We survey polar snowfields for hidden crevasses ahead of our traverses, and today a person has to go first with the radar. We need an unmanned electric rover that tows our ice-penetrating radar sled in front of the party.

1. Tow the 80 kg sled over level snow and reach 2 m/s. The hitch must carry 600 N.
2. Climb 20° without the sled. With it, hold its running gear on 20° without power.
3. Weigh 90 kg ready to run, and press on the snow with less than 10 kPa at 20 mm sinkage.
4. Keep its load shared by all corners with one raised 130 mm on a ridge. Leave 160 mm free below.
5. Turn round within a 16 m strip.
6. Fit a transport deck 1.9 m wide and 1.75 m long, under a 1.4 m roof.
7. Run 2.2 hours on a charge at an average 500 W.
8. Work at −30 °C in wind and blowing snow, and charge outdoors at −40 °C.
9. House our radar control unit: 290 × 200 × 85 mm, 2.7 kg, 12 V, 30 W, with a 19-pin cable to the sled. The sled hitches on two 12 mm pins, 320 mm apart and about 220 mm above the snow.
10. Carry satellite positioning and a radio link, and offer a place for a light antenna at least 1.1 m above the snow that stands a 50 N push.
11. Stop by a mittened hand or by radio, and never restart by itself.
12. Let us change damaged running gear and leads in camp with hand tools.

We build three a year for our own experiments. Cost matters moderately: we pay for reliability, not for looks. A small metal workshop makes it, with a sewing room. Three machines can't pay for moulds or press tools, and the workshop's deburring tumbler takes nothing longer than 300 mm.

# The design

**What snow and slope ask**

I expect 103 kg rather than 90, so I size for that: 103 × 9.81 / 4 = 253 N on each of four wheels.

- Climbing alone on 20°: 346 N of gravity plus about 95 N of snow drag (a tenth of the weight) on a 265 mm radius gives 29 N m a wheel.
- Holding rover and sled on 20°: 183 × 9.81 × sin 20° = 614 N, or 41 N m a wheel.

I rate each wheel at 40 N m, with 60 N m for short peaks.

**Main choices**

| Question | Chosen | Rejected, and why |
|---|---|---|
| Contact with snow | Four drums, 530 diameter, 450 wide | 150 mm tyres of that diameter: 17 kPa at 20 mm sinkage. Tracks: more joints for snow to pack and freeze in |
| Uneven ground | Front axle rolls ±7° | Rigid frame: a ridge can put the weight on two drums, about 11 kPa |
| Turning | Front axle yaws ±9°, driven by wheel speeds | Fixed axle: front drums plough sideways. Steering motor: one more drive for what four motors already do |
| Drives | Motor and gearbox inside the axle tube | Gearless motor: 31 times the torque. Motors in the box: chains across a moving axle |

Wheelbase is 1000 and track 1200.

**A drum that gives**

Each drum has 32 aluminium channels on two spring-steel hoops. Their legs point outward as grousers. Sixteen spring strips leave the hub in eight back-to-back pairs and curve apart to the hoops, so the drum can yield over a lump. There is no side wall to collect snow.

With a wheel's load on one rim alone, I estimate 590 MPa at the hoop's holes, against about 1400 MPa yield. Fatigue at the holes and the weld is still to be worked out, then tested.

A hard lump under a slat's middle gives 253 × 435 / 4 = 27.5 N m. On a 130 mm³ section that is 212 MPa, under the alloy's 240. Twice the load bends the slat. Four rivets or screws free it, but whether the buyer takes bent slats is still to be asked; if not, they need a thicker section.

**Forty newton metres inside a 70 mm bore**

The axle is a 76 mm square tube with 3 mm walls, which takes a 60 mm motor and planetary gearbox. The torque is 1.27 N m × 40 × 0.9 = 46 N m, and the gearbox is rated at 44 N m, 64 at peak. At 82 rpm the rover does 2.27 m/s. A spring-applied brake of 1.3 N m on the motor holds 52 N m at the wheel.

The wheel shaft runs in two 6205 bearings, 86 mm apart. If the drum stands on its outer rim, 253 N acts 268 mm beyond the outer bearing. That bearing then carries about 1.0 kN and the inner one 0.8 kN, both small for this size. A floating keyed sleeve keeps these loads out of the gearbox.

**Two passive pivots**

The front tube turns on a 30 mm pin between two fork plates. The plates are screwed and dowelled to a block that rolls on a 25 mm pin in the frame. All bushes are oil-soaked bronze.

The yaw pin's tail is the lowest point between the wheels, so it carries a thin lock nut. A full-height nut needs a tail 7 mm longer, and would leave only about 158 mm free at 20 mm sinkage.

- Yaw stops: front wheels at peak torque in opposite directions give 2 × 226 N × 0.6 m = 272 N m. At 141 mm that is 1.9 kN on a stop rated 2.5 kN.
- Roll stops: the whole front load on one wheel gives 506 × 0.6 / 0.104 = 2.9 kN, on a stop rated 3.5 kN. If that drum stands on its outer rim alone it is 4.0 kN, an overload that calls for other stops, see step 3.

A Hall sensor reads the yaw, and the supervisor board trims the wheel speeds to hold the angle asked for.

**Keeping the packs warm**

Six BB-2590 packs stand in a sealed sheet box, with foam on all six faces and a padded jacket over it. I estimate a loss of 4 W/K. A 100 W mat and 53 W of electronics then hold 38 K over the air while driving. On the charger, mat and air heater give 200 / 4 = 50 K. A membrane vent evens out the pressure.

**Stopping**

The stop button stands on a pedestal through the hood. Button, radio stop and watchdog each drop the contactor, and a latch keeps it open until the operator resets it. The springs then brake all four wheels.

Downhill, a resistor outside the frame burns what the packs refuse: 1600 W for 40 s, but only 400 W for good. On a long descent the rover may have to stop and let it cool.

**Pieces for three machines a year**

| Pieces | Material | Process and what it asks |
|---|---|---|
| Slats | 6061 channel | Sawn, drilled in a jig; ends brushed, as they are too long to tumble |
| Hoops, spokes | Spring steel | Laser cut, rolled, hoops butt welded, then hardened; constant strip width |
| Axles, rails, cross tubes | 6061 tube | Sawn, drilled; frame welded, then the roll pin's holes reamed in line |
| Hubs, bearing blocks | 6061 | Turned, milled |
| Wheel shafts | 420 stainless | Turned; seats and seal land ground in one holding |
| Pivot and roll blocks | 6061 | Milled; one through bore for both bushes |
| Fork plates | 6061 | Laser cut, milled |
| Box, shelves, tray | 5052 sheet | Laser cut, bent; lid and bars stay flat |
| Belly plate | HDPE | Routed; slots allow for shrinkage in the cold |
| Stop pedestal | PA12 | Printed and painted; no mould |
| Jacket, insulation | Padded nylon, foam | Cut flat; jacket sewn |

Motors, gearboxes, encoders, controllers, packs, converters, bearings and seals are bought.

**Leads across a moving axle**

Each motor's two leads are plugged on through a hand hole in the axle's top. They leave by a slit grommet and reach sealed sockets in the box wall. The front ones have a slack bow for yaw and roll. The radar cable has a plug at both ends and runs down a cloth sleeve at the rear. Let down, as drawn, the sleeve ends less than 10 mm above hard ground, and drags at 20 mm sinkage. While the sled is off, a hook-and-loop strap on the mast, 760 mm above the snow, grips it above its 290 mm bunch, which then ends about 470 mm up.

**Assembly and service**

1. Weld and ream the frame, then anodise it.
2. Build four drive modules on the bench, slide them into the tubes and screw them from the rear and below.
3. Fit roll block, fork, front axle and yaw pin.
4. Fit the units on the box's floor, set the box on its rubber mounts, then add shelves and packs and close it.
5. Pull on the jacket, then key on the drums.

One end screw frees a drum. Unzipping the hood and removing the lid opens the box.

**Check against the brief**

| Need | Verdict |
|---|---|
| 2 m/s | Met by rating: 2.27 m/s |
| Tow 80 kg | Drives give 604 N at the rims; pull on snow to be tested |
| Hitch, 600 N | Met: 300 N an eye, 37 of the alloy's 170 MPa in the tow bar |
| Climb 20° | Torque met: 29 of 40 N m; needs a grip of 0.46 of the load on the snow, to be tested |
| Hold on 20° with sled | Met: 52 against 41 N m; grip to be tested |
| 90 kg | Missed: estimated 103 kg; see step 1 below |
| 10 kPa | Met on the level with even loading: 253 N on the 101 mm of drum ahead of the axle gives 5.6 kPa over its outline, about 9 over its slats alone |
| 130 mm ridge | Met: 1200 × sin 7° = 146 mm |
| 160 mm free | Not shown yet: 190 mm under the yaw pin, less about 5 mm of drum sag and 20 mm of sinkage, leaves 165 mm; the sag is to be measured, see step 2. Without the sled, the cable sleeve must be strapped up to the mast; with it, the sleeve misses the 160 mm, see step 4 |
| 16 m strip | Met by geometry: 14.4 m |
| Deck and roof | Met: 1650 wide, 1530 long, 1252 high, within 1900, 1750 and 1400; about 1715 wide and 1660 long with the front axle fully turned |
| 2.2 h at 500 W | Met by rating: 1244 Wh gives 2.5 h; to be tested cold |
| −30 °C, charging at −40 °C | Estimated +8 and +10 °C inside; to be tested, in wind and blowing snow too |
| Radar unit, hitch | Met: rear shelf, 100 W converter for 12 V, 19-pin socket; two eyes, 20 mm inside, 320 apart, 217 high |
| Positioning, radio | Met: both antennas on the lid |
| Antenna place, 50 N | Met for a push fore or aft: mast to 1252 mm, 24 of 240 MPa in its backing bar; a sideways push to be tested |
| Stops | Provided by button, radio and latch; to be tested |
| Camp repair | Met for slats, drums, leads and drives, which slide out once drum, lead cover, plugs and the drive's eight screws are off; riveted slats need a hand drill and a hand riveter |
| Cost | Not costed |

**Next steps**

All four steps hold up the release. The model that follows has no lighter drums, drives or frame, other roll stops or higher sleeve yet.

1. Ask the buyer whether 103 kg will do, as I see no cheap way to shed 13 kg. If it won't, work out lighter drums, drives and frame.
2. Load a first drum with 253 N and measure its sag: 190 − 5 − 20 = 165 mm free is only 5 mm to spare on an estimate. Above 10 mm of sag, the spokes must be stiffer.
3. Choose roll stops rated above 4.0 kN; the rails leave no room to set the present ones far enough out.
4. Shorten the sleeve or hang it higher, so that it leaves 160 mm free with the sled on.

design.py (build123d, millimetres) builds the pieces and their assembly, and ends with product, the parts list, where each made piece names the folder of its shop programs. Its other words: bodies: what moves as one, the first standing still; joins: how the copies of a body hold; joints: a tree, each at 0 in the pose drawn; holds_by: the pair that keeps a setting, or hand, or load; stops: copies that meet at the end of a range; couples: gears, screws, belts and cables; rolls: how it runs on the floor; cables: drawn only; order: each copy with the way it comes from, and how far; show: about six seconds of the product at work; along: threaded on before the wire is fixed; carries: the load of its use; yearly: how many are made in a year; spec: the ratings, loads, sizes and flows of such a product; drives: what moves each axis; tools: tool points with their payload; unit: two parts of one bought reducer or screw. Part 1 of 4:

FILE: design.py
"""Polar radar rover: four slatted drum wheels, a front axle that yaws and rolls, and an insulated box under a padded jacket."""

import functools
import math

from build123d import *


# ---- Layout. The mast end (+x) is the rear, -y the left. "Out" sizes run along an axle from its middle.
WHEELBASE, TRACK, AXLE_Z = 1000, 1200, 265
YAW, ROLL = 9, 7  # swing of the front axle each way, about the upright and about the rover's long axis
REAR_PHASE, FRONT_PHASE = -5, -7
CORNERS = {"rear left": (1, -1), "rear right": (1, 1), "front left": (-1, -1), "front right": (-1, 1)}
CLEAR = {3: 3.4, 4: 4.5, 5: 5.5, 6: 6.6, 8: 9}  # clearance holes
PITCH = {3: 0.5, 4: 0.7, 5: 0.8, 6: 1, 8: 1.25, 16: 2}
WASHERS = {5: (5.3, 10, 1), 8: (8.4, 16, 1.6), 16: (17, 30, 3)}  # ISO 7089: bore, outside, thickness
UNDER = {d: sizes[2] for d, sizes in WASHERS.items()}  # what a washer adds under a head or nut
LEAD_IN, REAM_STOCK, REAM_RUN_OUT = 0.6, 0.3, 1
EDGE_BREAK = 0.3  # brushed onto cut edges that a hand meets, where the piece is too long to tumble

# ---- Drum
DRUM_W, SLATS, SPOKES = 450, 32, 8
SLAT_W, SLAT_H, SLAT_T = 32, 13, 1.5
HOOP_R, HOOP_W = 251.5, 15
HOOP_T, SPOKE_T = 3, 1.5
RIVET_HOLE, RIVET_SPAN, BOLT_HOLE, BOLT_SPAN = 3.3, 12, CLEAR[4], 14  # plain slats are riveted; those over the spokes take M4 screws
RIVET_OUT = (DRUM_W - HOOP_W) / 2
SPOKE_W, SPOKE_ROOT, SPOKE_BEND, SPOKE_HOLES = 25, 32, 105, (41, 54)
SPOKE_R = math.sqrt((HOOP_R - HOOP_T) ** 2 - (SPOKE_W / 2) ** 2)  # the spoke's edges touch the hoop
SLAT_GRIP = SLAT_T + HOOP_T + 0.1
HUB_D, HUB_FLANGE, DISC_T, DISC_BORE = 122, 6, 8, 35
HUB_BOSS_D, HUB_PILOT_D, HUB_BACK, HUB_FRONT = 44, 44, -26, 4
SPOKE_PROUD = 0.5  # a pair of spokes stands out of its slot, so that the disc bears on the strips and nowhere on the hub
HUB_FACE, HUB_STOP_R, HUB_SLOT_W, HUB_GROOVE_W = SPOKE_T - SPOKE_PROUD, SPOKE_ROOT - 0.1, SPOKE_W + 0.2, 10  # a slot for each pair of spokes, which the disc still clamps
DISC_SCREW_R, DISC_SCREW_TURN, DISC_SINK = 27, 22.5, 11.2  # ISO 10642 M5
DISC_RECESS = HUB_FRONT - SPOKE_T + SPOKE_PROUD
WASHER_D, WASHER_T, LOCK_WASHER_T = 34, 4, 2.5

# ---- Drive module
TUBE, TUBE_T, TUBE_R, TUBE_OUT = 76, 3, 2, 475
BLOCK_L, BLOCK_FLANGE, BARREL_ROOT_D, BARREL_D, BARREL_STEP, BLOCK_SCREW_SPAN = 95, 13, 66, 62, 50, 55
PLUG_FIT, PLUG_CORNER, PLUG_LEAD_IN = 68.4, 3, 1  # passes the smallest tube as extruded, 68.8 inside
PLUG_DATUM = TUBE / 2 - TUBE_T  # screws draw a block against the tube's rear and bottom walls
PLUG_SHIFT = PLUG_DATUM - PLUG_FIT / 2
PILOT_D, PILOT_L, PILOT_DEPTH = 62, 25, 32
BRACKET_L, BRACKET_TAP, SIDE_TAP = 90, 15, 11
TUBE_SCREW_OUT, TUBE_SCREW_Z = (395, 435), 17
BEARING_D, BEARING_OD, BEARING_W, INNER_BEARING, OUTER_BEARING = 25, 52, 15, 456, 542  # 6205-2RS C3
BEARING_SEAT = BEARING_D + 0.01  # k5; the block's bore is H7, so that the inboard outer ring can slide
BORE_CLIP_T, BORE_GROOVE_D, BORE_GROOVE_W = 2, 55, 2.15  # DIN 472
SHAFT_CLIP_T, SHAFT_GROOVE_D, SHAFT_GROOVE_W = 1.2, 23.9, 1.3  # DIN 471
SEAL_D, SEAL_OD, SEAL_W, SEAL_LEAD, COLLAR_D, COLLAR_L = 35, 55, 7, (1.5, 3.5), 31, 3  # DIN 3760 lip seal
STUB_D, STUB_OUT, STUB_L, SHAFT_END, SHAFT_TAP = 14, 421, 30, 603.5, 24
SLIP = 0.02  # comes off a shaft that slides into a reamed or bored hole
KEY_L, HUB_KEY, STUB_KEY = 25, (8, 7, 4, 3.3), (5, 5, 3, 2.3)  # DIN 6885: width, height, depth in shaft and hub
KEY_GRIP = 0.02  # a shaft's keyway is P9, and holds its key
SPACER_L, SPACER_BORE = OUTER_BEARING - INNER_BEARING - BEARING_W, BEARING_D + 0.4
COUPLING_D, COUPLING_L = 28, 60.4
RATIO, FRAME_60, GEAR_L, GEAR_FLANGE = 40, 60, 83, 24  # 60 mm planetary gearbox
GEAR_PILOT, GEAR_PCD, GEAR_COLLAR, GEAR_SHAFT = 40, 52, 5, 35
MOTOR_D, MOTOR_L, MOTOR_FLANGE, MOTOR_PILOT, MOTOR_PCD = 58, 144, 8, 50, 70  # 60 mm servo motor with its brake
MOTOR_SHAFT, MOTOR_KEY_AT = 30, 16.5
ENCODER_D, ENCODER_L, ENCODER_EARS, MOTOR_SOCKET = 28, 16, 38, -22.5
SOCKET_L, PLUG_GAP, POWER_PLUG, SIGNAL_PLUG = 10, 2, (12, 16, 44), (8, 11, 30)  # M12 and M8 connectors: thread, diameter, length
HAND_HOLE_OUT, HAND_HOLE = 108, (44, 96, 10)  # in the axle's top, over a drive's plugs: width, length, corner
COVER_W, COVER_L, COVER_CORNER, COVER_T, COVER_SPACER_D = 68, 110, 8, 2, 7
COVER_HOLES = [(i * 28, j * 34) for i in (-1, 1) for j in (-1, 1)]
GASKET_T, GASKET_GAP = 3, 2  # every sponge gasket is squeezed by a third, up to a hard stop
MOTOR_LEAD, ENCODER_LEAD = (72, 9), (83, 6)  # how far out each leaves the axle, and its diameter
GROMMET_OUT, GROMMET_HOLE = (MOTOR_LEAD[0] + ENCODER_LEAD[0]) / 2, 25
GEAR_OUT = TUBE_OUT - BRACKET_L
MOTOR_OUT = GEAR_OUT - GEAR_L
ENCODER_OUT = MOTOR_OUT - MOTOR_L
HUB_KEY_OUT, STUB_KEY_OUT, GEAR_KEY_AT = (TRACK / 2 + HUB_BACK + SHAFT_END) / 2, STUB_OUT + STUB_L / 2, (GEAR_COLLAR + GEAR_SHAFT) / 2

# ---- Frame, and the fork that rolls on it and carries the yaw pivot
RAIL_W, RAIL_T, RAIL_Y, FRAME_FRONT, CROSS_X, NOSE_HALF = 32, 2, 150, -416, -284, 180
RAIL_FROM, RAIL_TO = FRAME_FRONT + RAIL_W, WHEELBASE / 2 - TUBE / 2
FRAME_TOP, FRAME_BOTTOM = AXLE_Z + TUBE / 2, AXLE_Z - TUBE / 2
NOSE_REACH = FRAME_FRONT + WHEELBASE / 2
PIN_D, PIN_PLAY, PIN_TAIL_D, PIN_TAIL_L, PIN_HEAD_D, PIN_HEAD_H, PIN_FLATS = 30, 0.04, 16, 33, 50, 7, 36  # f7 in its bushes; the tail is the lowest point between the wheels
PIN_THREAD_L, PIN_TIP = 21, 1.5
PIN_DOWEL, PIN_DOWEL_R, PIN_DOWEL_DEPTH, PIN_DOWEL_HOLE = (4, 16), 20, 10, 4.2  # in the upper fork plate; the pin's head goes over it one way only
BUSH_OD, BUSH_L, BUSH_FLANGE_D, BUSH_FLANGE_T, BUSH_GRIP = 38, 30, 46, 4, 0.05  # r7 outside as sold, in an H7 bore
END_PLAY = 0.3  # at each bush's flange: what a drawn tube may differ in height
FORK_T, FORK_W, FORK_PAD, FORK_PAD_END, FORK_CORNER = 12, 68, 3, 36, 6  # the plates pass over and under the nose member at full roll
FORK_GAP, BUSH_HOLE = TUBE / 2 + BUSH_FLANGE_T + END_PLAY, BUSH_OD + 0.5
FORK_SEAT = FORK_GAP + FORK_PAD
FORK_SCREW_X, FORK_SCREW_Y, FORK_TAP, FORK_COUNTERBORE, FORK_SINK, FORK_DOWEL = 26, 23, 15, 15, 4.5, (10, 24)
FORK_SLOT = (12, FORK_DOWEL[0] + 0.04)  # length and width; it takes a plate's rear dowel, and points at the front one
PIN_L = FORK_GAP + FORK_SEAT + FORK_T + END_PLAY
ROLL_BAY = CROSS_X - RAIL_W / 2 - RAIL_FROM  # between nose member and cross member
ROLL_X = RAIL_FROM + ROLL_BAY / 2
ROLL_PIN_D, ROLL_TAIL_L, ROLL_THREAD_L, ROLL_FLATS, ROLL_FLAT_L, ROLL_PIN_PROUD = 25, 28, 24, 22, 10, 12  # f7 in its bushes
ROLL_PIN_BORE, ROLL_PIN_BORE_L = 14, 135  # for lightness
ROLL_BUSH_OD, ROLL_BUSH_L, ROLL_FLANGE_D, ROLL_FLANGE_T, ROLL_PLAY = 32, 25, 39, 3.5, 0.5  # the play takes up the weldment's error
ROLL_BLOCK_L, ROLL_GROOVE_W, ROLL_GROOVE_DEPTH = ROLL_BAY - 2 * (ROLL_FLANGE_T + ROLL_PLAY), 40, 13
ROLL_PIN_X = CROSS_X + RAIL_W / 2 - TUBE_T
ROLL_PIN_L = ROLL_PIN_X - FRAME_FRONT + ROLL_PIN_PROUD
ROLL_STOP_Y, ROLL_SEAT_W, ROLL_SEAT_T, WING_HALF, WING_TIP = 104, 50, 8, 120, 48  # the lower plate's wings meet a stop under each seat, and pass between the rails
PIVOT_BLOCK_L, PIVOT_SCREW_Y, PIVOT_SCREW_Z = 74, 27, 24
MAGNET_D, MAGNET_H, MAGNET_DEPTH, MAGNET_PLAY = 14, 5, 3, 0.1  # in the pin's head
MAGNET_PEG_D, MAGNET_PEG_L, MAGNET_PEG_R = 3, 3, 4  # at its north pole, which so points straight back
SENSOR_D, SENSOR_H, SENSOR_SCREW_SPAN, SENSOR_TAP = 28, 9, 20, 7  # reads the yaw 2.4 above the magnet
BRIDGE_SPAN, BRIDGE_W, BRIDGE_END, BRIDGE_T, PILLAR_L, PILLAR_STUD = 94, 20, 7, 2, 40, 8
RIVET_NUT_HOLE, RIVET_NUT_D, RIVET_NUT_HEAD = 9, 13, 1.5
BUFFER_D, BUFFER_H, BUFFER_STUD = 30, 30, 18  # the box clears the fork by 8.5 at full roll
STOP_D, STOP_H, STOP_STUD = 40, 20, 23
STOP_Y = ((NOSE_REACH - STOP_H) * math.cos(math.radians(YAW)) - TUBE / 2) / math.sin(math.radians(YAW)) - STOP_D / 2
ROLL_SEAT_Z = AXLE_Z + STOP_H + (ROLL_STOP_Y + STOP_D / 2) * math.tan(math.radians(ROLL)) - FORK_SEAT / math.cos(math.radians(ROLL))
RESISTOR, RESISTOR_X, RESISTOR_SPAN, RESISTOR_EAR, RESISTOR_LEAD_Z = (265, 60, 30), 170, 246, (18, 2), 283  # in the wind, outside the right rail
BELLY_FROM, BELLY_TO, BELLY_T, BELLY_SCREWS = -255, 452, 3, (-230, -10, 210, 430)
BELLY_SLOT, BELLY_Z = (20, 16), FRAME_BOTTOM - BELLY_T  # the plate lies on the rails, clear of the rivet nuts
BELLY_WASHER_D, BELLY_WASHER_T, BELLY_SPIGOT = 28, 2, BELLY_T - RIVET_NUT_HEAD + 0.2
TOW_W, TOW_H, TOW_T, TOW_HALF, TOW_Z = 25, 50, 2, 565, 232
TOW_GAP, TOW_SPACER_D, EYE_Y, EYE_Z = 13, 14, 160, 217
TOW_SLEEVE_D, EYE_SLEEVE_D, TOW_SLEEVE_L, TOW_SLEEVE_PLAY = 10, 12, TOW_W - TOW_T, 0.5
TOW_X = WHEELBASE / 2 + TUBE / 2 + TOW_GAP + TOW_W / 2

# ---- Box
BOX_L, BOX_W, BOX_H, SHEET_T, BEND_R, WINDOW_R = 796, 486, 380, 2, 2, 4
BOX_Z = FRAME_TOP + RIVET_NUT_HEAD + BUFFER_H
FLOOR_Z, BOX_TOP = BOX_Z + SHEET_T, BOX_Z + BOX_H
BEND_OUT = BEND_R + SHEET_T
LIP, LIP_HOLE, WALL_RIVET_HOLE = 24, 15, 4.1  # flanges and their holes, from the outer face
SIDE_RIVETS, FLOOR_RIVETS = (35, 135, 235, 335), (-195, -65, 65, 195)
LID_PITCH, LID_END_PITCH = 120, 125  # close enough for the thin lid to squeeze its gasket between the screws
LID_SIDE_SCREWS, LID_END_SCREWS = [k * LID_PITCH for k in range(-3, 4)], [k * LID_END_PITCH for k in (-1, 0, 1)]
LID_SCREWS = [(x, s * (BOX_W / 2 - LIP_HOLE)) for x in LID_SIDE_SCREWS for s in (-1, 1)] + [(s * (BOX_L / 2 - LIP_HOLE), y) for y in LID_END_SCREWS for s in (-1, 1)]
LID_SPACER_D, LID_T = 10, 1.5
LID_TOP = BOX_TOP + GASKET_GAP + LID_T
CLINCH = {4: (5.4, 7.9), 5: (6.4, 8.7)}  # hole and body of the self-clinching nuts
MOUNT_X = 330
MOUNTS = [(i * MOUNT_X, j * RAIL_Y) for i in (-1, 1) for j in (-1, 1)]
GLAND_HOLE, PORT_Z, PORT_Y, PORT_FLANGE, PORT_TAIL = 16.2, 410, (60, 110), 4, 15  # M12 sockets for the leads of drives and yaw sensor
VENT_THREAD_L, VENT_FLATS, VENT_BORE, VENT_CAP = 10, 19, 8, (17, 5)  # M16 x 1.5 membrane vent in the rear wall, between the drives' sockets
POWER_WALL_PLUG, SIGNAL_WALL_PLUG = POWER_PLUG[1:], (14.5, 36)  # diameter and length
LARGE_PORT_FLANGE, LARGE_PLUG, LARGE_PORT_HOLE, RESISTOR_PORT_Y = 2, (22, 26, 50), 20.2, 181  # M20 sockets for radar and brake resistor
SWITCH_HOLE, KEY_SWITCH_NOTCH = 22.3, (3.2, 12.95)
PANEL_Z, KEY_SWITCH_Y, CHARGE_Y, FINGER_WINDOW = 608, 110, 190, 64  # key and charge socket, in the front wall behind windows in the jacket
STOP_BUTTON_AT, STOP_LEAD_HOLE = (-340, 165), 44  # it stands up through the hood, to be struck from above
PEDESTAL_D, PEDESTAL_H, PEDESTAL_T, PEDESTAL_NUT_SEAT = 60, 62, 3, 34
PEDESTAL_FOOT_D, PEDESTAL_BORE, PEDESTAL_SCREW_R, PEDESTAL_GASKET_BORE = 84, 46, 29, 68  # its screws stand inside the gasket, in blind inserts
INSERT_D, INSERT_L, INSERT_HOLE_L = 5, 8, 10
SHELF_X, SHELF_L, SHELF_W, SHELF_Z, SHELF_LIP = 238, 228, 380, 510, 18  # the bay between both shelves is open down to packs and fuses
SHELF_LEDGE = (25, 15)  # what a wide unit stands on at its ends and sides, round a window that saves weight and lets warm air up
BAY_POSTS = [(i * 140, j * 165) for i in (-1, 1) for j in (-1, 1)]
POST_D, POST_FLATS, POST_FLAT_L, POST_TAP = 12, 10, 14, 18
SHELF_POST_L = SHELF_Z - SHEET_T - FLOOR_Z
BATTERY, BATTERY_GAP, BATTERY_SOCKET, BATTERY_PLUG_H = (62, 112, 127), 1, (14, 36), 22  # BB-2590 case
BATTERIES = [(i * (BATTERY[0] + BATTERY_GAP), j * (BATTERY[1] + BATTERY_GAP) / 2) for j in (-1, 1) for i in (-1, 0, 1)]
BATTERY_POSTS = [(i * (1.5 * BATTERY[0] + 2 * BATTERY_GAP + POST_D / 2), j * (BATTERY[1] + BATTERY_GAP) / 2) for j in (-1, 1) for i in (-1, 1)]
TRAY_L, TRAY_W, TRAY_H, BAR_W, BAR_T = 232, 232, 40, 24, 4
PAD_T, PAD_GAP, PAD_WINDOW = 5, 3.5, (174, 72)  # the bars press the packs 30% into the pad
MAT, MAT_Z = (3 * BATTERY[0], TRAY_W - 2 * BEND_OUT - 1, 2.5), FLOOR_Z + SHEET_T + PAD_GAP  # heats the packs from below
BATTERY_Z = MAT_Z + MAT[2]
BATTERY_POST_L = PAD_GAP + MAT[2] + BATTERY[2]
FOAM_T, FLOOR_FOAM_T, FOAM_INSET, FOAM_GRIP = 20, 15, 7, 2  # the box loses about 4 W for each degree
FORK_NOTCH = 12  # room in the floor foam beside and behind the fork
RADAR_PLUG_AT = (50, -56)  # on top of the radar's control unit
RADIO_ANTENNA_AT = (345, -78)
BOARD_L, BOARD_W, BOARD_T, BOARD_AT, BOARD_HOLES, STANDOFF_L = 130, 90, 1.6, (-235, -135), (118, 78), 10
BOARD_Z, BOARD_CORNER, BOARD_HOLE = SHELF_Z - SHEET_T + STANDOFF_L, 3, 3.2
BOARD_PLUGS = {"J1": (-42, 36), "J2": (-20, 36), "J3": (2, 36), "J8": (24, 36), "J9": (44, 36), "J4": (-39, -36),
               "J5": (-13, -36), "J6": (13, -36), "J7": (39, -36), "J11": (54, -18), "J12": (-6, 5)}

# Key switch, bought
KEY_SWITCH_BEZEL = 30  # bezel diameter
KEY_SWITCH_RIM = 9  # bezel height above the panel
KEY_SWITCH_FACE = 19  # diameter of the turning part in the bezel
KEY_SWITCH_TALL = 42  # highest point above the panel
KEY_SWITCH_DRAWN = 45
KEY_SWITCH_PANEL = SHEET_T  # panel thickness that the nut is drawn for
KEY_SWITCH_BLOCKS = 1  # contact blocks, side by side
KEY_SWITCH_DEPTH = 45  # depth behind the panel's front, without wires

# Boxed electronics, bought: length, width, height, and the sockets on top; then where they stand
FOOT_L, FOOT_T, PLUG_W, PLUG_H, NARROW_UNIT = 12, 3, 14, 10, 65
UNITS = {
    "Motor controller": ((150, 76, 28), {"motor": (25, 22), "feedback": (-25, 22), "supply": (25, -22), "command": (-25, -22)}),
    "Battery combiner": ((220, 60, 55), {**{k: (x + math.copysign(BATTERY_SOCKET[0], y), -15) for k, (x, y) in enumerate(BATTERIES)},
                                         "main": (66, 16), "return": (88, 16), "12 V": (-84, 16), "5 V": (-62, 16), "key": (-40, 16),
                                         "charge": (-18, 16), "data": (4, 16), "heater": (26, 16), "mat": (46, 16)}),
    "Contactor": ((84, 56, 62), {"in": (-18, 8), "out": (18, 8), "coil": (0, -14)}),
    "Fuse block": ((170, 76, 35), {"in": (0, 22), "return": (-24, 22), "rear left": (60, -22), "rear right": (60, 0), "front left": (-60, -22), "front right": (-60, 0),
                                   "chopper": (0, -22)}),
    "Brake chopper": ((110, 50, 30), {"supply": (-28, -9), "resistor": (34, -9), "status": (0, 12)}),
    "Converter 12 V": ((161, 64, 36), {"in": (55, 16), "radar": (55, -16), "radio": (28, -16), "receiver": (0, -16), "board": (-55, -16)}),
    "Converter 5 V": ((113, 60, 25), {"in": (30, 14), "computer": (-30, -14)}),
    "Heater": ((110, 60, 60), {"supply": (0, 0)}),
    "Radar control unit": ((290, 200, 85), {"supply": (110, 70), "data": (-110, 70)}),
    "Computer": ((170, 105, 50), {"supply": (-55, 0), "receiver": (-33, 36), "radio": (-39, -36), "board": (-17, -36), "imu": (55, -36), "radar": (55, -12), "battery": (55, 36)}),
    "Satellite receiver": ((130, 70, 35), {"supply": (-36, 18), "data": (-36, -18), "antenna": (36, 0)}),
    "Radio modem": ((130, 70, 35), {"supply": (-40, 0), "data": (-15, 20), "stop": (29, -20), "antenna": (40, 18)}),
    "Inertial unit": ((64, 44, 22), {"data": (0, 0)}),
}
CONTROLLER_X, CONTROLLER_Y = 245, sum(PORT_Y) / 2
FLOOR_UNITS = [("Motor controller", end * CONTROLLER_X, side * CONTROLLER_Y, -90 * end) for end, side in CORNERS.values()]
FLOOR_UNITS += [("Battery combiner", 0, 172, 0), ("Contactor", 165, 60, -90), ("Fuse block", 0, -168, 0), ("Converter 12 V", -165, 65, 90), ("Converter 5 V", -165, -82, 90),
                ("Heater", 165, -60, 90), ("Brake chopper", 235, 190, 0)]
FRONT_UNITS = [("Satellite receiver", -235, 145, 0), ("Computer", -238, 48, 0), ("Radio modem", -262, -48, 0), ("Inertial unit", -160, -48, 90)]
REAR_UNITS = [("Radar control unit", 224, 0, 90)]
SHELF_UNITS = FRONT_UNITS + REAR_UNITS

# ---- Mast
MAST, MAST_Y, MAST_FROM, MAST_TO, MAST_BORE = 25, 133, 440, 1252, 5
SLOT_W, SLOT_LIP, SLOT_ROOM, SLOT_ROOM_DEEP, SLOT_DEEP = 6.5, 2.2, 13.5, 4.2, 7.7
MAST_BLOCK_Z, MAST_BLOCK_W, MAST_BLOCK_H, MAST_BLOCK_T, MAST_BLOCK_LIP, MAST_SCREW_SPAN = (475, 590), 33, 50, 30, 4, 28
MAST_X, MAST_GROOVE = BOX_L / 2 + MAST_BLOCK_T + MAST / 2, MAST + 0.3
BACKING_W, BACKING_T, BACKING_SCREW_Z, BACKING_END = 20, 15, (362, 686), 12
MAST_TIE_Z, SLEEVE_STRAP_Z, MAST_BAND_Z = 658, 760, 922

# ---- Jacket. Rows: height, half length, half width, corner radius, and how far the ears stand out over the axles
CLOTH_T, TRIM_T, BAND_GAP = 3, 2, 1
HEM_Z, ZIP_Z, ZIP_TOP, HOOD_SEAM_Z = 306, 650, 672, 738
FRONT_HEM_Z, HEM_RISE_X = 362, (-430, -290)  # between these two x the hem rises toward the front, clear of the axle at full roll and yaw
AXLE_ROOM = [(-TRACK / 2, FRONT_HEM_Z), (-TRACK / 2, FRAME_BOTTOM), (HEM_RISE_X[1], FRAME_BOTTOM), (HEM_RISE_X[1], HEM_Z), (HEM_RISE_X[0], FRONT_HEM_Z)]
SEAM_Y, SEAM_ALLOWANCE = 255, 10  # the side panels reach round the corners to their seams
ZIP_MID, ZIP_CHAIN_W, ZIP_CHAIN_T, ZIP_SLIDER_X = (ZIP_Z + ZIP_TOP) / 2, 8, 1.5, 55
ZIP_L, ZIP_W, ZIP_R = 421, 266, 30
JACKET = [
    (290, 545, 305, 40, 93), (320, 545, 305, 40, 90), (350, 544, 305, 40, 70), (380, 541, 304, 40, 32), (410, 533, 302, 40, 5),
    (440, 519, 299, 40, 0), (470, 501, 295, 40, 0), (500, 483, 290, 40, 0), (530, 465, 285, 38, 0), (560, 447, 280, 36, 0),
    (590, 432, 274, 34, 0), (620, 424, 269, 32, 0), (ZIP_Z, ZIP_L, ZIP_W, ZIP_R, 0), (680, 420, 265, 30, 0),
]
EAR_FROM, EAR_FLANK, HUMP_X, HUMP_FLAT, HUMP_FLANK, GATHER, GATHER_PITCH = 385, 80, 460, 16, 38, 1.6, 105
HOOD_L, HOOD_W, HOOD_R = ZIP_L + CLOTH_T, ZIP_W + CLOTH_T, ZIP_R + CLOTH_T
HOOD = [
    (660, HOOD_L, HOOD_W, HOOD_R), (700, HOOD_L, HOOD_W, HOOD_R), (HOOD_SEAM_Z, HOOD_L, HOOD_W, HOOD_R), (750, 419, 264, 33), (755, 407, 253, 33),
    (759, 395, 243, 34), (768, 365, 224, 35), (777, 335, 205, 35), (786, 305, 186, 34), (795, 275, 167, 33),
    (809, 215, 132, 29), (818, 155, 96, 23), (822, 105, 66, 16),
]
HOOD_RINGS, HOOD_WINDOW = 40, PEDESTAL_D + 2
HEM_H = 12
CORNER_PATCH_H = HOOD_SEAM_Z - ZIP_TOP - HEM_H
CROWN_PATCH = (92, 104)
SLEEVE_Y, SLEEVE_Z, SLEEVE_FROM, SLEEVE_HOLE = 50, 525, 453, 44
WALL_PATCH, WALL_PATCH_Z = (172, 134, 32), 498
# The sleeve inside, down to its bunched end: x and z of its middle, tilt, half thickness, reach to the left and to the right, and how far its hose stands out of the bunch
SLEEVE = [
    (432, SLEEVE_Z, 90, 19.5, 19.5, 19.5, 0), (455, SLEEVE_Z, 90, 19.5, 19.5, 19.5, 0), (480, SLEEVE_Z, 90, 19.5, 19.5, 19.5, 0), (502, 519, 62, 19, 23, 23, 0),
    (520, 502, 40, 18, 29, 29, 0), (536, 476, 29, 17, 35, 35, 0), (553, 444, 22, 17, 40, 40, 0), (568, 410, 14, 18, 42, 42, 0),
    (580, 372, 8, 19, 44, 44, 0), (590, 332, 3, 21, 45, 45, 0), (597, 298, 0, 19, 52, 46, 4), (597, 274, 0, 14, 112, 50, 18),
    (596, 250, 0, 14, 156, 58, 29), (597, 222, 0, 17, 168, 72, 36), (599, 192, 0, 22, 170, 94, 40), (602, 162, 0, 29, 165, 116, 38),
    (606, 132, 0, 38, 150, 128, 27), (610, 100, 0, 43, 128, 126, 6), (614, 68, 0, 42, 104, 112, 0), (617, 40, 0, 36, 78, 90, 0),
    (620, 23, 0, 29, 58, 68, 0), (621, 13, 0, 21, 40, 48, 0), (621, 8, 0, 12, 22, 26, 0),
]
SLEEVE_RINGS, HOSE_HALF, HOSE_FLANK, FOLD, FOLD_PITCH, FOLD_Z, FOLD_REACH = 64, 58, 46, 3.5, 56, 105, 90
SLEEVE_BAND_ROW, SLEEVE_BAND_W = SLEEVE[3], 12
CUFF_X, CUFF_Z, CUFF_D, CUFF_FROM, CUFF_TO, CUFF_TIE_Y = 604, 88, 30, 152, 208, 195
SLED_PLUG_L = 52
VALANCE_HALF, VALANCE_BOTTOM, VALANCE_X = 470, 272, 542
STRAP_W, STRAP_T, STRAP_OUT = 20, 1.5, 415
BELLY_STRAP_X, BELLY_STRAP_W, BELLY_STRAP_END, BELLY_STRAP_R = -240, 40, 30, 2  # under the floor foam, behind the fork; its ends turn up inside the jacket
BELLY_STRAP_HALF = JACKET[1][2] - CLOTH_T
TIE_W, TIE_T, MAST_TIE_END, CUFF_TIE_END = 7.6, 1.6, (580, 183, 609), (970, -67, 5)

LOW = (Align.CENTER, Align.CENTER, Align.MIN)
HIGH = (Align.CENTER, Align.CENTER, Align.MAX)


def facing(at, way, x=None):
    """A place at a point, with its z along a direction."""
    return Plane(origin=at, x_dir=x, z_dir=way).location


def turned(*outline):
    """A body of revolution about z, from (radius, z) corners."""
    with BuildPart() as body:
        with BuildSketch(Plane.XZ):
            Polygon(*outline, align=None)
        revolve(axis=Axis.Z)
    return body.part


def ring(bore, outside, length, edge=LEAD_IN):
    r, R = bore / 2, outside / 2
    return turned((r + edge, 0), (R - edge, 0), (R, edge), (R, length - edge), (R - edge, length), (r + edge, length), (r, length - edge), (r, edge))


def end_edges(piece):
    """The edges round both ends of a piece that lies along z."""
    levels = piece.edges().group_by(Axis.Z)
    return levels[0] + levels[-1]


def square(span):
    return [(i * span / 2, j * span / 2) for i in (-1, 1) for j in (-1, 1)]


def polar(radius, angle):
    return (radius * math.cos(math.radians(angle)), radius * math.sin(math.radians(angle)))


# ================================================================ Drum
PER_SPOKE = SLATS // SPOKES
SLAT_HOLES, SPOKE_SLAT_HOLES = ([(i * span / 2, j * RIVET_OUT) for i in (-1, 1) for j in (-1, 1)] for span in (RIVET_SPAN, BOLT_SPAN))
SPOKE_SCREWS = [polar(r, k * 360 / SPOKES) for k in range(SPOKES) for r in SPOKE_HOLES]
DISC_SCREWS = [polar(DISC_SCREW_R, DISC_SCREW_TURN + a) for a in (0, 180)]
HOOP_HOLES = [(k * 360 / SLATS + i * math.degrees(math.asin(span / (2 * HOOP_R - HOOP_T))), d)
              for k in range(SLATS) for span, d in [(RIVET_SPAN, RIVET_HOLE) if k % PER_SPOKE else (BOLT_SPAN, BOLT_HOLE)] for i in (-1, 1)]


def slat(holes, d):
    """A channel along z; both legs point along +x and are grousers."""
    with BuildPart() as piece:
        with BuildSketch():
            Rectangle(SLAT_H, SLAT_W, align=(Align.MIN, Align.CENTER))
            with Locations((SLAT_T, 0)):
                Rectangle(SLAT_H, SLAT_W - 2 * SLAT_T, align=(Align.MIN, Align.CENTER), mode=Mode.SUBTRACT)
        extrude(amount=DRUM_W / 2, both=True)
        chamfer(end_edges(piece), EDGE_BREAK)
        with BuildSketch(Plane.YZ):
            with Locations(*holes):
                Circle(d / 2)
        extrude(amount=SLAT_T, mode=Mode.SUBTRACT)
    return piece.part


def make_slat():
    return slat(SLAT_HOLES, RIVET_HOLE)


def make_spoke_slat():
    """Lies over a pair of spokes, and is bolted through the hoops to them."""
    return slat(SPOKE_SLAT_HOLES, BOLT_HOLE)


def make_hoop():
    """A closed ring: butt welded midway between two slats, and ground flush, before it is hardened."""
    with BuildPart() as hoop:
        with BuildSketch():
            Circle(HOOP_R)
            Circle(HOOP_R - HOOP_T, mode=Mode.SUBTRACT)
        extrude(amount=HOOP_W / 2, both=True)
        chamfer(end_edges(hoop), EDGE_BREAK)
        for size in (RIVET_HOLE, BOLT_HOLE):
            with Locations(*[Rot(0, 0, a) * Pos(HOOP_R, 0, 0) * Rot(0, 90, 0) for a, d in HOOP_HOLES if d == size]):
                Cylinder(size / 2, 4 * HOOP_T, mode=Mode.SUBTRACT)
    return hoop.part


def make_spoke():
    """A spring strip: radial at the hub, then a quarter circle out to the hoop."""
    knee, reach = SPOKE_R - SPOKE_T - SPOKE_BEND, SPOKE_BEND + SPOKE_T
    with BuildPart() as spoke:
        with BuildSketch(Plane.XZ):
            with BuildLine():
                Polyline((knee, SPOKE_T), (SPOKE_ROOT, SPOKE_T), (SPOKE_ROOT, 0), (knee, 0))
                RadiusArc((knee, 0), (SPOKE_R, reach), -reach)
                Polyline((SPOKE_R, reach), (SPOKE_R, DRUM_W / 2), (SPOKE_R - SPOKE_T, DRUM_W / 2), (SPOKE_R - SPOKE_T, reach))
                RadiusArc((SPOKE_R - SPOKE_T, reach), (knee, SPOKE_T), SPOKE_BEND)
            make_face()
        extrude(amount=SPOKE_W / 2, both=True)
        with Locations(*[(r, 0) for r in SPOKE_HOLES]):
            Cylinder(CLEAR[5] / 2, 4 * SPOKE_T, mode=Mode.SUBTRACT)
        with Locations(*[facing((SPOKE_R, i * BOLT_SPAN / 2, RIVET_OUT), (1, 0, 0)) for i in (-1, 1)]):
            Cylinder(BOLT_HOLE / 2, 4 * SPOKE_T, mode=Mode.SUBTRACT)
    return spoke.part


def make_hub():
    """With the disc on it, each slot is a pocket that takes a pair of spokes up to a stop."""
    bore, back, pilot, c = BEARING_D / 2, -SPOKE_T - HUB_FLANGE, (HUB_PILOT_D - 2 * SLIP) / 2, LEAD_IN
    with BuildPart() as hub:
        add(turned((bore + c, HUB_BACK), (HUB_BOSS_D / 2 - c, HUB_BACK), (HUB_BOSS_D / 2, HUB_BACK + c), (HUB_BOSS_D / 2, back), (HUB_D / 2 - c, back),
                   (HUB_D / 2, back + c), (HUB_D / 2, HUB_FACE - c), (HUB_D / 2 - c, HUB_FACE), (pilot, HUB_FACE), (pilot, HUB_FRONT - c),
                   (pilot - c, HUB_FRONT), (bore, HUB_FRONT), (bore, HUB_BACK + c)))
        with BuildSketch(Plane.XY.offset(-SPOKE_T)):
            Circle(HUB_STOP_R + HUB_GROOVE_W)
            with PolarLocations(HUB_D / 2, SPOKES):
                Rectangle(HUB_D - 2 * SPOKE_ROOT, HUB_SLOT_W)
            Circle(HUB_STOP_R, mode=Mode.SUBTRACT)
        extrude(amount=2 * SPOKE_T, mode=Mode.SUBTRACT)
        Box(bore + HUB_KEY[3], HUB_KEY[0], HUB_D, align=(Align.MIN, Align.CENTER, Align.CENTER), mode=Mode.SUBTRACT)  # keyway
        with Locations(*SPOKE_SCREWS):
            Hole(CLEAR[5] / 2)
        with Locations(*DISC_SCREWS):
            Hole(5 / 2)
    return hub.part


def make_hub_disc():
    c = LEAD_IN
    with BuildPart() as disc:
        add(turned((HUB_PILOT_D / 2 + c, 0), (HUB_D / 2 - c, 0), (HUB_D / 2, c), (HUB_D / 2, DISC_T - c), (HUB_D / 2 - c, DISC_T), (DISC_BORE / 2, DISC_T),
                   (DISC_BORE / 2, DISC_RECESS), (HUB_PILOT_D / 2, DISC_RECESS), (HUB_PILOT_D / 2, c)))
        with Locations(*SPOKE_SCREWS):
            Hole(5 / 2)
        with Locations(*[(x, y, DISC_T) for x, y in DISC_SCREWS]):
            CounterSinkHole(CLEAR[5] / 2, DISC_SINK / 2, counter_sink_angle=90)
    return disc.part


def make_end_washer():
    with BuildPart() as washer:
        Cylinder(WASHER_D / 2, WASHER_T, align=LOW)
        chamfer(washer.edges().sort_by(Axis.Z)[-1], LEAD_IN)
        Hole(CLEAR[8] / 2)
    return washer.part


# ================================================================ Drive module; z runs outward along the axle
BLOCK_SCREWS = square(BLOCK_SCREW_SPAN)
GEAR_SCREWS = [polar(GEAR_PCD / 2, a) for a in (0, 90, 180, 270)]
MOTOR_SCREWS = [polar(MOTOR_PCD / 2, a) for a in (45, 135, 225, 315)]
ENCODER_SCREWS = [(i * ENCODER_EARS / 2, 0) for i in (-1, 1)]
BORE_GROOVES = (OUTER_BEARING - TUBE_OUT - BORE_GROOVE_W, OUTER_BEARING - TUBE_OUT + BEARING_W)
BRACKET_SIDE_HOLES = [(j * TUBE_SCREW_Z, out - GEAR_OUT) for out in TUBE_SCREW_OUT for j in (-1, 1)]
SHAFT_STEPS = (STUB_OUT + STUB_L, OUTER_BEARING + BEARING_W, OUTER_BEARING + BEARING_W + COLLAR_L, TRACK / 2 + HUB_BACK)


def keyway(shaft_d, key, at):
    """The room of a round-ended key in a shaft along z, open toward +x."""
    with BuildPart() as room:
        with BuildSketch(Plane((shaft_d / 2 - key[2], 0, at), (0, 0, 1), (1, 0, 0))):
            SlotOverall(KEY_L, key[0] - KEY_GRIP)
        extrude(amount=key[1])
    return room.part


def make_wheel_shaft():
    """Keyed stub, both bearing seats, collar, seal land with the lip's ramp outboard, and hub seat"""
    stub, seat, hub, c = (STUB_D - SLIP) / 2, BEARING_SEAT / 2, (BEARING_D - SLIP) / 2, LEAD_IN
    a, b, d, e = SHAFT_STEPS
    with BuildPart() as shaft:
        add(turned((0, STUB_OUT), (stub - c, STUB_OUT), (stub, STUB_OUT + c), (stub, a), (seat - c, a), (seat, a + c),
                   (seat, INNER_BEARING - SHAFT_GROOVE_W), (SHAFT_GROOVE_D / 2, INNER_BEARING - SHAFT_GROOVE_W),
                   (SHAFT_GROOVE_D / 2, INNER_BEARING), (seat, INNER_BEARING), (seat, b), (COLLAR_D / 2, b), (COLLAR_D / 2, d),
                   (SEAL_D / 2 - c, d), (SEAL_D / 2, d + c), (SEAL_D / 2, e - SEAL_LEAD[1]), (SEAL_D / 2 - SEAL_LEAD[0], e), (hub, e),
                   (hub, SHAFT_END - c), (hub - c, SHAFT_END), (0, SHAFT_END)))
        add(keyway(STUB_D, STUB_KEY, STUB_KEY_OUT), mode=Mode.SUBTRACT)
        add(keyway(BEARING_D, HUB_KEY, HUB_KEY_OUT), mode=Mode.SUBTRACT)
        with Locations((0, 0, SHAFT_END)):
            add(tapped(8, SHAFT_TAP), mode=Mode.SUBTRACT)
    return shaft.part


def tap_drill(d):
    return {3: 2.5, 4: 3.3, 5: 4.2, 6: 5, 8: 6.8}[d]


def drilled_depth(d, depth):
    return depth + 3 * PITCH[d]


def tapped(d, depth):
    """The room of a blind tapped hole below z = 0, with its drilled end."""
    r, end = tap_drill(d) / 2, drilled_depth(d, depth)
    return turned((0, 0), (0, -end - r * math.tan(math.radians(20))), (r, -end), (r, -depth), (d / 2, -depth), (d / 2, 0))


def reamed(d, depth):
    """The room of a blind dowel hole below z = 0, with its drilled end."""
    r, end = (d - REAM_STOCK) / 2, depth + REAM_RUN_OUT
    return turned((0, 0), (0, -end - r * math.tan(math.radians(20))), (r, -end), (r, -depth), (d / 2, -depth), (d / 2, 0))


def make_bearing_block():
    """A stepped barrel on a square flange, flush with the axle tube."""
    bore, seal, shoulder, c = BEARING_OD / 2, SEAL_OD / 2, BLOCK_L - SEAL_W, LEAD_IN
    root, barrel = BARREL_ROOT_D / 2, BARREL_D / 2
    with BuildPart() as block:
        Box(TUBE, TUBE, BLOCK_FLANGE, align=LOW)
        add(turned((0, 0), (root, 0), (root, BARREL_STEP), (barrel, BARREL_STEP + root - barrel), (barrel, BLOCK_L - c), (barrel - c, BLOCK_L), (0, BLOCK_L)))
        Cylinder((PILOT_D - 2 * SLIP) / 2, PILOT_L, align=HIGH)
        chamfer(block.edges().sort_by(Axis.Z)[0], c)
        add(turned((0, -PILOT_L), (bore + c, -PILOT_L), (bore, c - PILOT_L), (bore, shoulder - c), (bore + c, shoulder),
                   (seal, shoulder), (seal, BLOCK_L - c), (seal + c, BLOCK_L), (0, BLOCK_L)), mode=Mode.SUBTRACT)
        with Locations(*[(0, 0, z) for z in BORE_GROOVES]):
            Cylinder(BORE_GROOVE_D / 2, BORE_GROOVE_W, align=LOW, mode=Mode.SUBTRACT)
        with Locations(*BLOCK_SCREWS):
            Hole(CLEAR[6] / 2)
    return block.part


def plug_section():
    """Its faces toward +x and -y are the datums"""
    with BuildSketch() as section:
        with Locations((PLUG_SHIFT, -PLUG_SHIFT)):
            Rectangle(PLUG_FIT, PLUG_FIT)
        chamfer(section.vertices(), PLUG_CORNER)
    return section.sketch


def make_motor_bracket():
    """Slides into the axle tube; the gearbox seats on one end and the bearing block on the other"""
    floor, c = BRACKET_L - PILOT_DEPTH, LEAD_IN
    with BuildPart() as bracket:
        extrude(plug_section(), amount=BRACKET_L)
        chamfer(bracket.edges().group_by(Axis.Z)[0], PLUG_LEAD_IN)
        add(turned((0, 0), (GEAR_PILOT / 2 + c, 0), (GEAR_PILOT / 2, c), (GEAR_PILOT / 2, floor), (PILOT_D / 2, floor),
                   (PILOT_D / 2, BRACKET_L - c), (PILOT_D / 2 + c, BRACKET_L), (0, BRACKET_L)), mode=Mode.SUBTRACT)
        with Locations(*GEAR_SCREWS):
            Cylinder(CLEAR[5] / 2, floor, align=LOW, mode=Mode.SUBTRACT)
        with Locations(*[(x, y, BRACKET_L) for x, y in BLOCK_SCREWS]):
            add(tapped(6, BRACKET_TAP), mode=Mode.SUBTRACT)
        with Locations(*[Rot(0, 0, turn) * facing((PLUG_DATUM, y, z), (1, 0, 0)) for turn in (0, -90) for y, z in BRACKET_SIDE_HOLES]):
            add(tapped(6, SIDE_TAP), mode=Mode.SUBTRACT)
    return bracket.part


def make_bearing_spacer():
    """Between the inner rings"""
    with BuildPart() as spacer:
        Cylinder(COLLAR_D / 2, SPACER_L, align=LOW)
        Hole(SPACER_BORE / 2)
    return spacer.part


def make_coupling():
    """A keyed sleeve that floats between gearbox and wheel shaft"""
    with BuildPart() as coupling:
        add(ring(STUB_D, COUPLING_D, COUPLING_L))
        Box(STUB_D / 2 + STUB_KEY[3], STUB_KEY[0], COUPLING_L, align=(Align.MIN, Align.CENTER, Align.MIN), mode=Mode.SUBTRACT)
    return coupling.part


def make_gearbox_housing():
    with BuildPart() as housing:
        Cylinder(FRAME_60 / 2, GEAR_L, align=HIGH)
        Cylinder((GEAR_PILOT - SLIP) / 2, 3, align=LOW)
        with BuildSketch(Plane.XY.offset(-GEAR_L)):
            RectangleRounded(FRAME_60, FRAME_60, 5)
        extrude(amount=GEAR_FLANGE)
        add(turned((0, 3), (0, -GEAR_L), (MOTOR_PILOT / 2, -GEAR_L), (MOTOR_PILOT / 2, 3.5 - GEAR_L), (14, 3.5 - GEAR_L),
                   (14, -57), (24, -57), (24, -14), (8.55, -14), (8.55, 3)), mode=Mode.SUBTRACT)
        with Locations(*GEAR_SCREWS):
            Cylinder(5 / 2, 10, align=HIGH, mode=Mode.SUBTRACT)
        with Locations(*[(x, y, -GEAR_L) for x, y in MOTOR_SCREWS]):
            Cylinder(5 / 2, 12, align=LOW, mode=Mode.SUBTRACT)
    return housing.part


def make_gearbox_output():
    with BuildPart() as output:
        add(turned((0, -34), (23, -34), (23, -14.2), (8.5, -14.2), (8.5, GEAR_COLLAR), ((STUB_D - SLIP) / 2, GEAR_COLLAR),
                   ((STUB_D - SLIP) / 2, GEAR_SHAFT - LEAD_IN), (STUB_D / 2 - LEAD_IN, GEAR_SHAFT), (0, GEAR_SHAFT)))
        add(keyway(STUB_D, STUB_KEY, GEAR_KEY_AT), mode=Mode.SUBTRACT)
    return output.part


def make_gearbox_input():
    """Sun pinion, with a keyed hub for the motor's shaft."""
    with BuildPart() as pinion:
        add(turned((0, -34.5), (0, MOTOR_SHAFT - GEAR_L), (STUB_D / 2, MOTOR_SHAFT - GEAR_L), (STUB_D / 2, 5 - GEAR_L),
                   (13.9, 5 - GEAR_L), (13.9, -48), (6, -48), (6, -34.5)))
        with Locations((0, 0, -GEAR_L)):
            Box(STUB_D / 2 + STUB_KEY[3], STUB_KEY[0], MOTOR_SHAFT, align=(Align.MIN, Align.CENTER, Align.MIN), mode=Mode.SUBTRACT)
    return pinion.part


def make_motor_stator():
    with BuildPart() as case:
        Cylinder(MOTOR_D / 2, MOTOR_L, align=HIGH)
        Cylinder((MOTOR_PILOT - SLIP) / 2, 3, align=LOW)
        with BuildSketch():
            RectangleRounded(FRAME_60, FRAME_60, 2)
            with Locations(*MOTOR_SCREWS):
                Circle(CLEAR[5] / 2, mode=Mode.SUBTRACT)
        extrude(amount=-MOTOR_FLANGE)
        add(turned((0, 3), (0, -MOTOR_L), (3.05, -MOTOR_L), (3.05, 14 - MOTOR_L), (15.5, 14 - MOTOR_L), (15.5, -14), (7.05, -14), (7.05, 3)), mode=Mode.SUBTRACT)
        with Locations((0, MOTOR_SOCKET, -MOTOR_L)):
            Cylinder(POWER_PLUG[0] / 2, SOCKET_L, align=HIGH)
        with Locations(*[(x, y, -MOTOR_L) for x, y in ENCODER_SCREWS]):
            Cylinder(3 / 2, 8, align=LOW, mode=Mode.SUBTRACT)
    return case.part


def make_motor_rotor():
    with BuildPart() as rotor:
        add(turned((0, MOTOR_SHAFT), (0, -MOTOR_L - 12), (3, -MOTOR_L - 12), (3, 14.2 - MOTOR_L), (15, 14.2 - MOTOR_L),
                   (15, -14.2), (STUB_D / 2, -14.2), (STUB_D / 2, MOTOR_SHAFT)))
        add(keyway(STUB_D, STUB_KEY, MOTOR_KEY_AT), mode=Mode.SUBTRACT)
    return rotor.part


def make_encoder_housing():
    with BuildPart() as housing:
        Cylinder(ENCODER_D / 2, ENCODER_L, align=HIGH)
        with BuildSketch():
            SlotCenterToCenter(ENCODER_EARS, 8)
            with GridLocations(ENCODER_EARS, 0, 2, 1):
                Circle(CLEAR[3] / 2, mode=Mode.SUBTRACT)
        extrude(amount=-2)
        add(turned((0, 0), (0, -14), (12, -14), (12, -2), (3.1, -2), (3.1, 0)), mode=Mode.SUBTRACT)
        with Locations((0, 0, -ENCODER_L)):
            Cylinder(SIGNAL_PLUG[0] / 2, SOCKET_L, align=HIGH)
    return housing.part


def make_encoder_disc():
    return turned((3, -2.2), (3, -11), (6, -11), (6, -9), (11.5, -9), (11.5, -8), (6, -8), (6, -2.2))

def make_plug(thread, d, length):
    """A keyed screw-on plug; its cable leaves at z = -length."""
    return turned((0, PLUG_GAP - SOCKET_L), (0, -length), (0.36 * d, -length), (d / 2, 12 - length), (d / 2, 0), (thread / 2, 0), (thread / 2, PLUG_GAP - SOCKET_L))


# ================================================================ Frame; tubes are drawn lying as they do on the rover
def tube(plane, w, h, wall, length):
    with BuildPart() as piece:
        with BuildSketch(plane):
            RectangleRounded(w, h, TUBE_R)
            Rectangle(w - 2 * wall, h - 2 * wall, mode=Mode.SUBTRACT)
        extrude(amount=length / 2, both=True)
    return piece.part


AXLE_HOLES = [(i * out, j * TUBE_SCREW_Z) for i in (-1, 1) for out in TUBE_SCREW_OUT for j in (-1, 1)]
PIVOT_HOLES = [(i * PIVOT_SCREW_Y, j * PIVOT_SCREW_Z) for i in (-1, 1) for j in (-1, 1)]
COVER_TAPS = [(x, side * HAND_HOLE_OUT + y) for side in (-1, 1) for x, y in COVER_HOLES]
PILLARS = [(0, side * BRIDGE_SPAN / 2) for side in (-1, 1)]
SENSOR_SCREWS = [(0, side * SENSOR_SCREW_SPAN / 2) for side in (-1, 1)]


def axle(rear_holes, top_taps):
    with BuildPart() as piece:
        add(tube(Plane.XZ, TUBE, TUBE, TUBE_T, 2 * TUBE_OUT))
        with Locations(*[facing((0, y, z), (1, 0, 0)) for y, z in rear_holes], *[facing((x, y, 0), (0, 0, -1)) for y, x in AXLE_HOLES]):
            Cylinder(CLEAR[6] / 2, TUBE, align=LOW, mode=Mode.SUBTRACT)
        with BuildSketch():
            with GridLocations(0, 2 * HAND_HOLE_OUT, 1, 2):
                RectangleRounded(*HAND_HOLE)
            with Locations(*top_taps):
                Circle(4 / 2)
        extrude(amount=TUBE, mode=Mode.SUBTRACT)
    return piece.part


def make_rear_axle():
    return axle(AXLE_HOLES, COVER_TAPS)


def make_front_axle():
    with BuildPart() as piece:
        add(axle(AXLE_HOLES + PIVOT_HOLES, COVER_TAPS + PILLARS))
        Cylinder(BUSH_HOLE / 2, TUBE, mode=Mode.SUBTRACT)
    return piece.part


def make_lead_cover():
    """Shuts a hand hole; a drive's wall plugs pass its round hole one by one, before the slit grommet goes in"""
    return flat(COVER_W, COVER_L, COVER_CORNER, COVER_T, [((0, GROMMET_OUT - HAND_HOLE_OUT), GROMMET_HOLE)] + [(p, CLEAR[4]) for p in COVER_HOLES])


def make_cover_gasket():
    """Closed-cell EPDM sponge round a hand hole, drawn before it is squeezed"""
    return flat(COVER_W, COVER_L, COVER_CORNER, GASKET_T, [(p, COVER_SPACER_D) for p in COVER_HOLES], [((0, 0), *HAND_HOLE[:2])])


def make_cover_spacer():
    """Captive in the gasket; a cover screw clamps through it"""
    return plain_ring(CLEAR[4], COVER_SPACER_D, GASKET_GAP)


def make_sensor_bridge():
    """Swings with the front axle, and holds the yaw sensor over the pin"""
    return flat(BRIDGE_W, BRIDGE_SPAN + 2 * BRIDGE_END, 6, BRIDGE_T, [(p, CLEAR[4]) for p in PILLARS] + [(p, CLEAR[3]) for p in SENSOR_SCREWS])


RAIL_MID = (RAIL_FROM + RAIL_TO) / 2
RESISTOR_SCREWS = [RESISTOR_X + i * RESISTOR_SPAN / 2 for i in (-1, 1)]


def make_rail():
    """Side member of the frame; its side holes carry the brake resistor on the right, and only vent the left one"""
    with BuildPart() as rail:
        add(tube(Plane.YZ, RAIL_W, TUBE, RAIL_T, RAIL_TO - RAIL_FROM))
        with Locations(*[(i * MOUNT_X - RAIL_MID, 0) for i in (-1, 1)]):
            Cylinder(RIVET_NUT_HOLE / 2, TUBE, align=LOW, mode=Mode.SUBTRACT)
        with Locations(*[(x - RAIL_MID, 0) for x in BELLY_SCREWS]):
            Cylinder(RIVET_NUT_HOLE / 2, TUBE, align=HIGH, mode=Mode.SUBTRACT)
        with Locations(*[facing((x - RAIL_MID, 0, 0), (0, 1, 0)) for x in RESISTOR_SCREWS]):
            Cylinder(RIVET_NUT_HOLE / 2, RAIL_W, align=LOW, mode=Mode.SUBTRACT)
    return rail.part


def cross_tube(length, rear_hole):
    """The roll pin's holes are reamed in line through the welded frame."""
    with BuildPart() as piece:
        add(tube(Plane.XZ, RAIL_W, TUBE, TUBE_T, length))
        for end, d in ((-1, ROLL_PIN_D), (1, rear_hole)):
            with Locations(facing((0, 0, 0), (end, 0, 0))):
                Cylinder(d / 2, RAIL_W, align=LOW, mode=Mode.SUBTRACT)
    return piece.part


def make_cross_member():
    """The roll pin's shoulder is drawn against its rear wall"""
    return cross_tube(2 * RAIL_Y - RAIL_W, WASHERS[PIN_TAIL_D][0])


def make_nose_member():
    """Carries the roll pin's front end and both yaw stops, whose nuts are reached through its open ends"""
    with BuildPart() as piece:
        add(cross_tube(2 * NOSE_HALF, ROLL_PIN_D))
        with Locations(*[facing((0, i * STOP_Y, 0), (-1, 0, 0)) for i in (-1, 1)]):
            Cylinder(CLEAR[8] / 2, RAIL_W, align=LOW, mode=Mode.SUBTRACT)
    return piece.part


def make_roll_seat():
    """Welded between nose member and cross member; a roll stop hangs under it"""
    with BuildPart() as seat:
        Box(ROLL_BAY, ROLL_SEAT_W, ROLL_SEAT_T, align=LOW)
        Hole(CLEAR[8] / 2)
    return seat.part


TOW_SCREWS = [(i * out, AXLE_Z - TUBE_SCREW_Z - TOW_Z) for i in (-1, 1) for out in TUBE_SCREW_OUT]
TOW_EYES = [(i * EYE_Y, EYE_Z - TOW_Z) for i in (-1, 1)]


def make_tow_bar():
    with BuildPart() as bar:
        add(tube(Plane.XZ, TOW_W, TOW_H, TOW_T, 2 * TOW_HALF))
        for holes, size, sleeve in ((TOW_SCREWS, 6, TOW_SLEEVE_D), (TOW_EYES, 8, EYE_SLEEVE_D)):
            with Locations(*[facing((0, y, z), (1, 0, 0)) for y, z in holes]):
                Cylinder(CLEAR[size] / 2, TOW_W, mode=Mode.SUBTRACT)
                Cylinder((sleeve + TOW_SLEEVE_PLAY) / 2, TOW_W, align=HIGH, mode=Mode.SUBTRACT)
    return bar.part


def make_tow_spacer():
    """Leaves room for the jacket's straps, and reaches through the tow bar to bear its screw"""
    with BuildPart() as spacer:
        Cylinder(TOW_SPACER_D / 2, TOW_GAP, align=LOW)
        Cylinder(TOW_SLEEVE_D / 2, TOW_GAP + TOW_SLEEVE_L, align=LOW)
        Hole(CLEAR[6] / 2)
    return spacer.part


def make_eye_sleeve():
    """Keeps a tow eye's nut from crushing the tube"""
    with BuildPart() as sleeve:
        Cylinder(EYE_SLEEVE_D / 2, TOW_SLEEVE_L, align=LOW)
        Hole(CLEAR[8] / 2)
    return sleeve.part


FORK_X = ROLL_X + WHEELBASE / 2  # from the yaw pivot to the roll block's middle
ROLL_SCREWS = [(i * FORK_SCREW_X, j * FORK_SCREW_Y) for i in (-1, 1) for j in (-1, 1)]
ROLL_DOWELS = [(i * FORK_SCREW_X, 0) for i in (-1, 1)]
FORK_SCREWS, FORK_DOWELS = ([(FORK_X + x, y) for x, y in places] for places in (ROLL_SCREWS, ROLL_DOWELS))
FORK_DOWEL_DEPTH = FORK_DOWEL[1] - FORK_T + 1


def fork_outline(wings):
    root, end, half = FORK_X - ROLL_BLOCK_L / 2, FORK_X + ROLL_BLOCK_L / 2, FORK_W / 2
    side = [(root, half), (FORK_X - WING_TIP / 2, WING_HALF), (FORK_X + WING_TIP / 2, WING_HALF)] * wings + [(end, half)]
    with BuildSketch() as outline:
        with BuildLine():
            Polyline((0, half), *side, *[(x, -y) for x, y in reversed(side)], (0, -half))
            ThreePointArc((0, -half), (-half, 0), (0, half))
        make_face()
        fillet(outline.vertices().filter_by_position(Axis.X, root, end), FORK_CORNER)
    return outline.sketch


def dowel_slot():
    """The front dowel places a fork plate; the rear one, in this slot, only keeps it from turning"""
    with BuildSketch() as slot:
        with Locations(FORK_DOWELS[1]):
            SlotOverall(*FORK_SLOT)
    return slot.sketch


def fork_plate(bore, wings):
    """Seats on the roll block at z = 0, screwed and dowelled; a pad under its nose meets a bush's flange"""
    with BuildPart() as plate:
        extrude(Pos(0, 0, -FORK_PAD) * fork_outline(wings), amount=FORK_PAD + FORK_T, dir=(0, 0, 1))
        with Locations((FORK_PAD_END, 0)):
            Box(WHEELBASE, WHEELBASE, FORK_PAD, align=(Align.MIN, Align.CENTER, Align.MAX), mode=Mode.SUBTRACT)
        with Locations(*[(x, y, FORK_T) for x, y in FORK_SCREWS]):
            CounterBoreHole(CLEAR[8] / 2, FORK_COUNTERBORE / 2, FORK_SINK)
        with Locations(FORK_DOWELS[0]):
            Hole(FORK_DOWEL[0] / 2)
        extrude(dowel_slot(), amount=FORK_T, mode=Mode.SUBTRACT)
        Hole(bore / 2)
        with Locations((0, 0, -FORK_PAD)):
            Cone(bore / 2 + LEAD_IN, bore / 2, LEAD_IN, align=LOW, mode=Mode.SUBTRACT)
    return plate.part


def make_upper_fork_plate():
    with BuildPart() as plate:
        add(fork_plate(PIN_D, False))
        with Locations((PIN_DOWEL_R, 0, FORK_T)):
            add(reamed(PIN_DOWEL[0], PIN_DOWEL_DEPTH), mode=Mode.SUBTRACT)
            Cylinder((PIN_DOWEL[0] - REAM_STOCK) / 2, FORK_PAD + FORK_T, align=HIGH, mode=Mode.SUBTRACT)
    return plate.part


def make_lower_fork_plate():
    return fork_plate(PIN_TAIL_D, True)


def make_roll_block():
    """Joins both fork plates, and swings on the roll pin between the frame's two cross tubes"""
    r, end, c = ROLL_BUSH_OD / 2, ROLL_BLOCK_L / 2, LEAD_IN
    with BuildPart() as block:
        Box(ROLL_BLOCK_L, FORK_W, 2 * FORK_SEAT)
        with GridLocations(0, FORK_W, 1, 2):
            Box(ROLL_BLOCK_L, 2 * ROLL_GROOVE_DEPTH, ROLL_GROOVE_W, mode=Mode.SUBTRACT)
        with Locations(Rot(0, 90, 0)):
            add(turned((0, -end), (r + c, -end), (r, c - end), (r, end - c), (r + c, end), (0, end)), mode=Mode.SUBTRACT)
        for places, hole in ((ROLL_SCREWS, tapped(8, FORK_TAP)), (ROLL_DOWELS, reamed(FORK_DOWEL[0], FORK_DOWEL_DEPTH))):
            with Locations(*[Rot(turn, 0, 0) * Pos(x, y, FORK_SEAT) for turn in (0, 180) for x, y in places]):
                add(hole, mode=Mode.SUBTRACT)
    return block.part


def make_roll_pin():
    """Its shoulder, at z = 0, is drawn against the cross member's rear wall; a spanner holds its flats"""
    r, tail, c = (ROLL_PIN_D - PIN_PLAY) / 2, (PIN_TAIL_D - PIN_PLAY) / 2, LEAD_IN
    with BuildPart() as pin:
        add(turned((0, -ROLL_TAIL_L), (tail - PIN_TIP, -ROLL_TAIL_L), (tail, PIN_TIP - ROLL_TAIL_L), (tail, 0), (r - c, 0), (r, c),
                   (r, ROLL_PIN_L - c), (r - c, ROLL_PIN_L), (0, ROLL_PIN_L)))
        with Locations((0, 0, ROLL_PIN_L)):
            Hole(ROLL_PIN_BORE / 2, ROLL_PIN_BORE_L)
        with Locations(*[(0, j * (ROLL_FLATS + ROLL_PIN_D) / 2, ROLL_PIN_L) for j in (-1, 1)]):
            Box(ROLL_PIN_D, ROLL_PIN_D, ROLL_FLAT_L, align=HIGH, mode=Mode.SUBTRACT)
    return pin.part
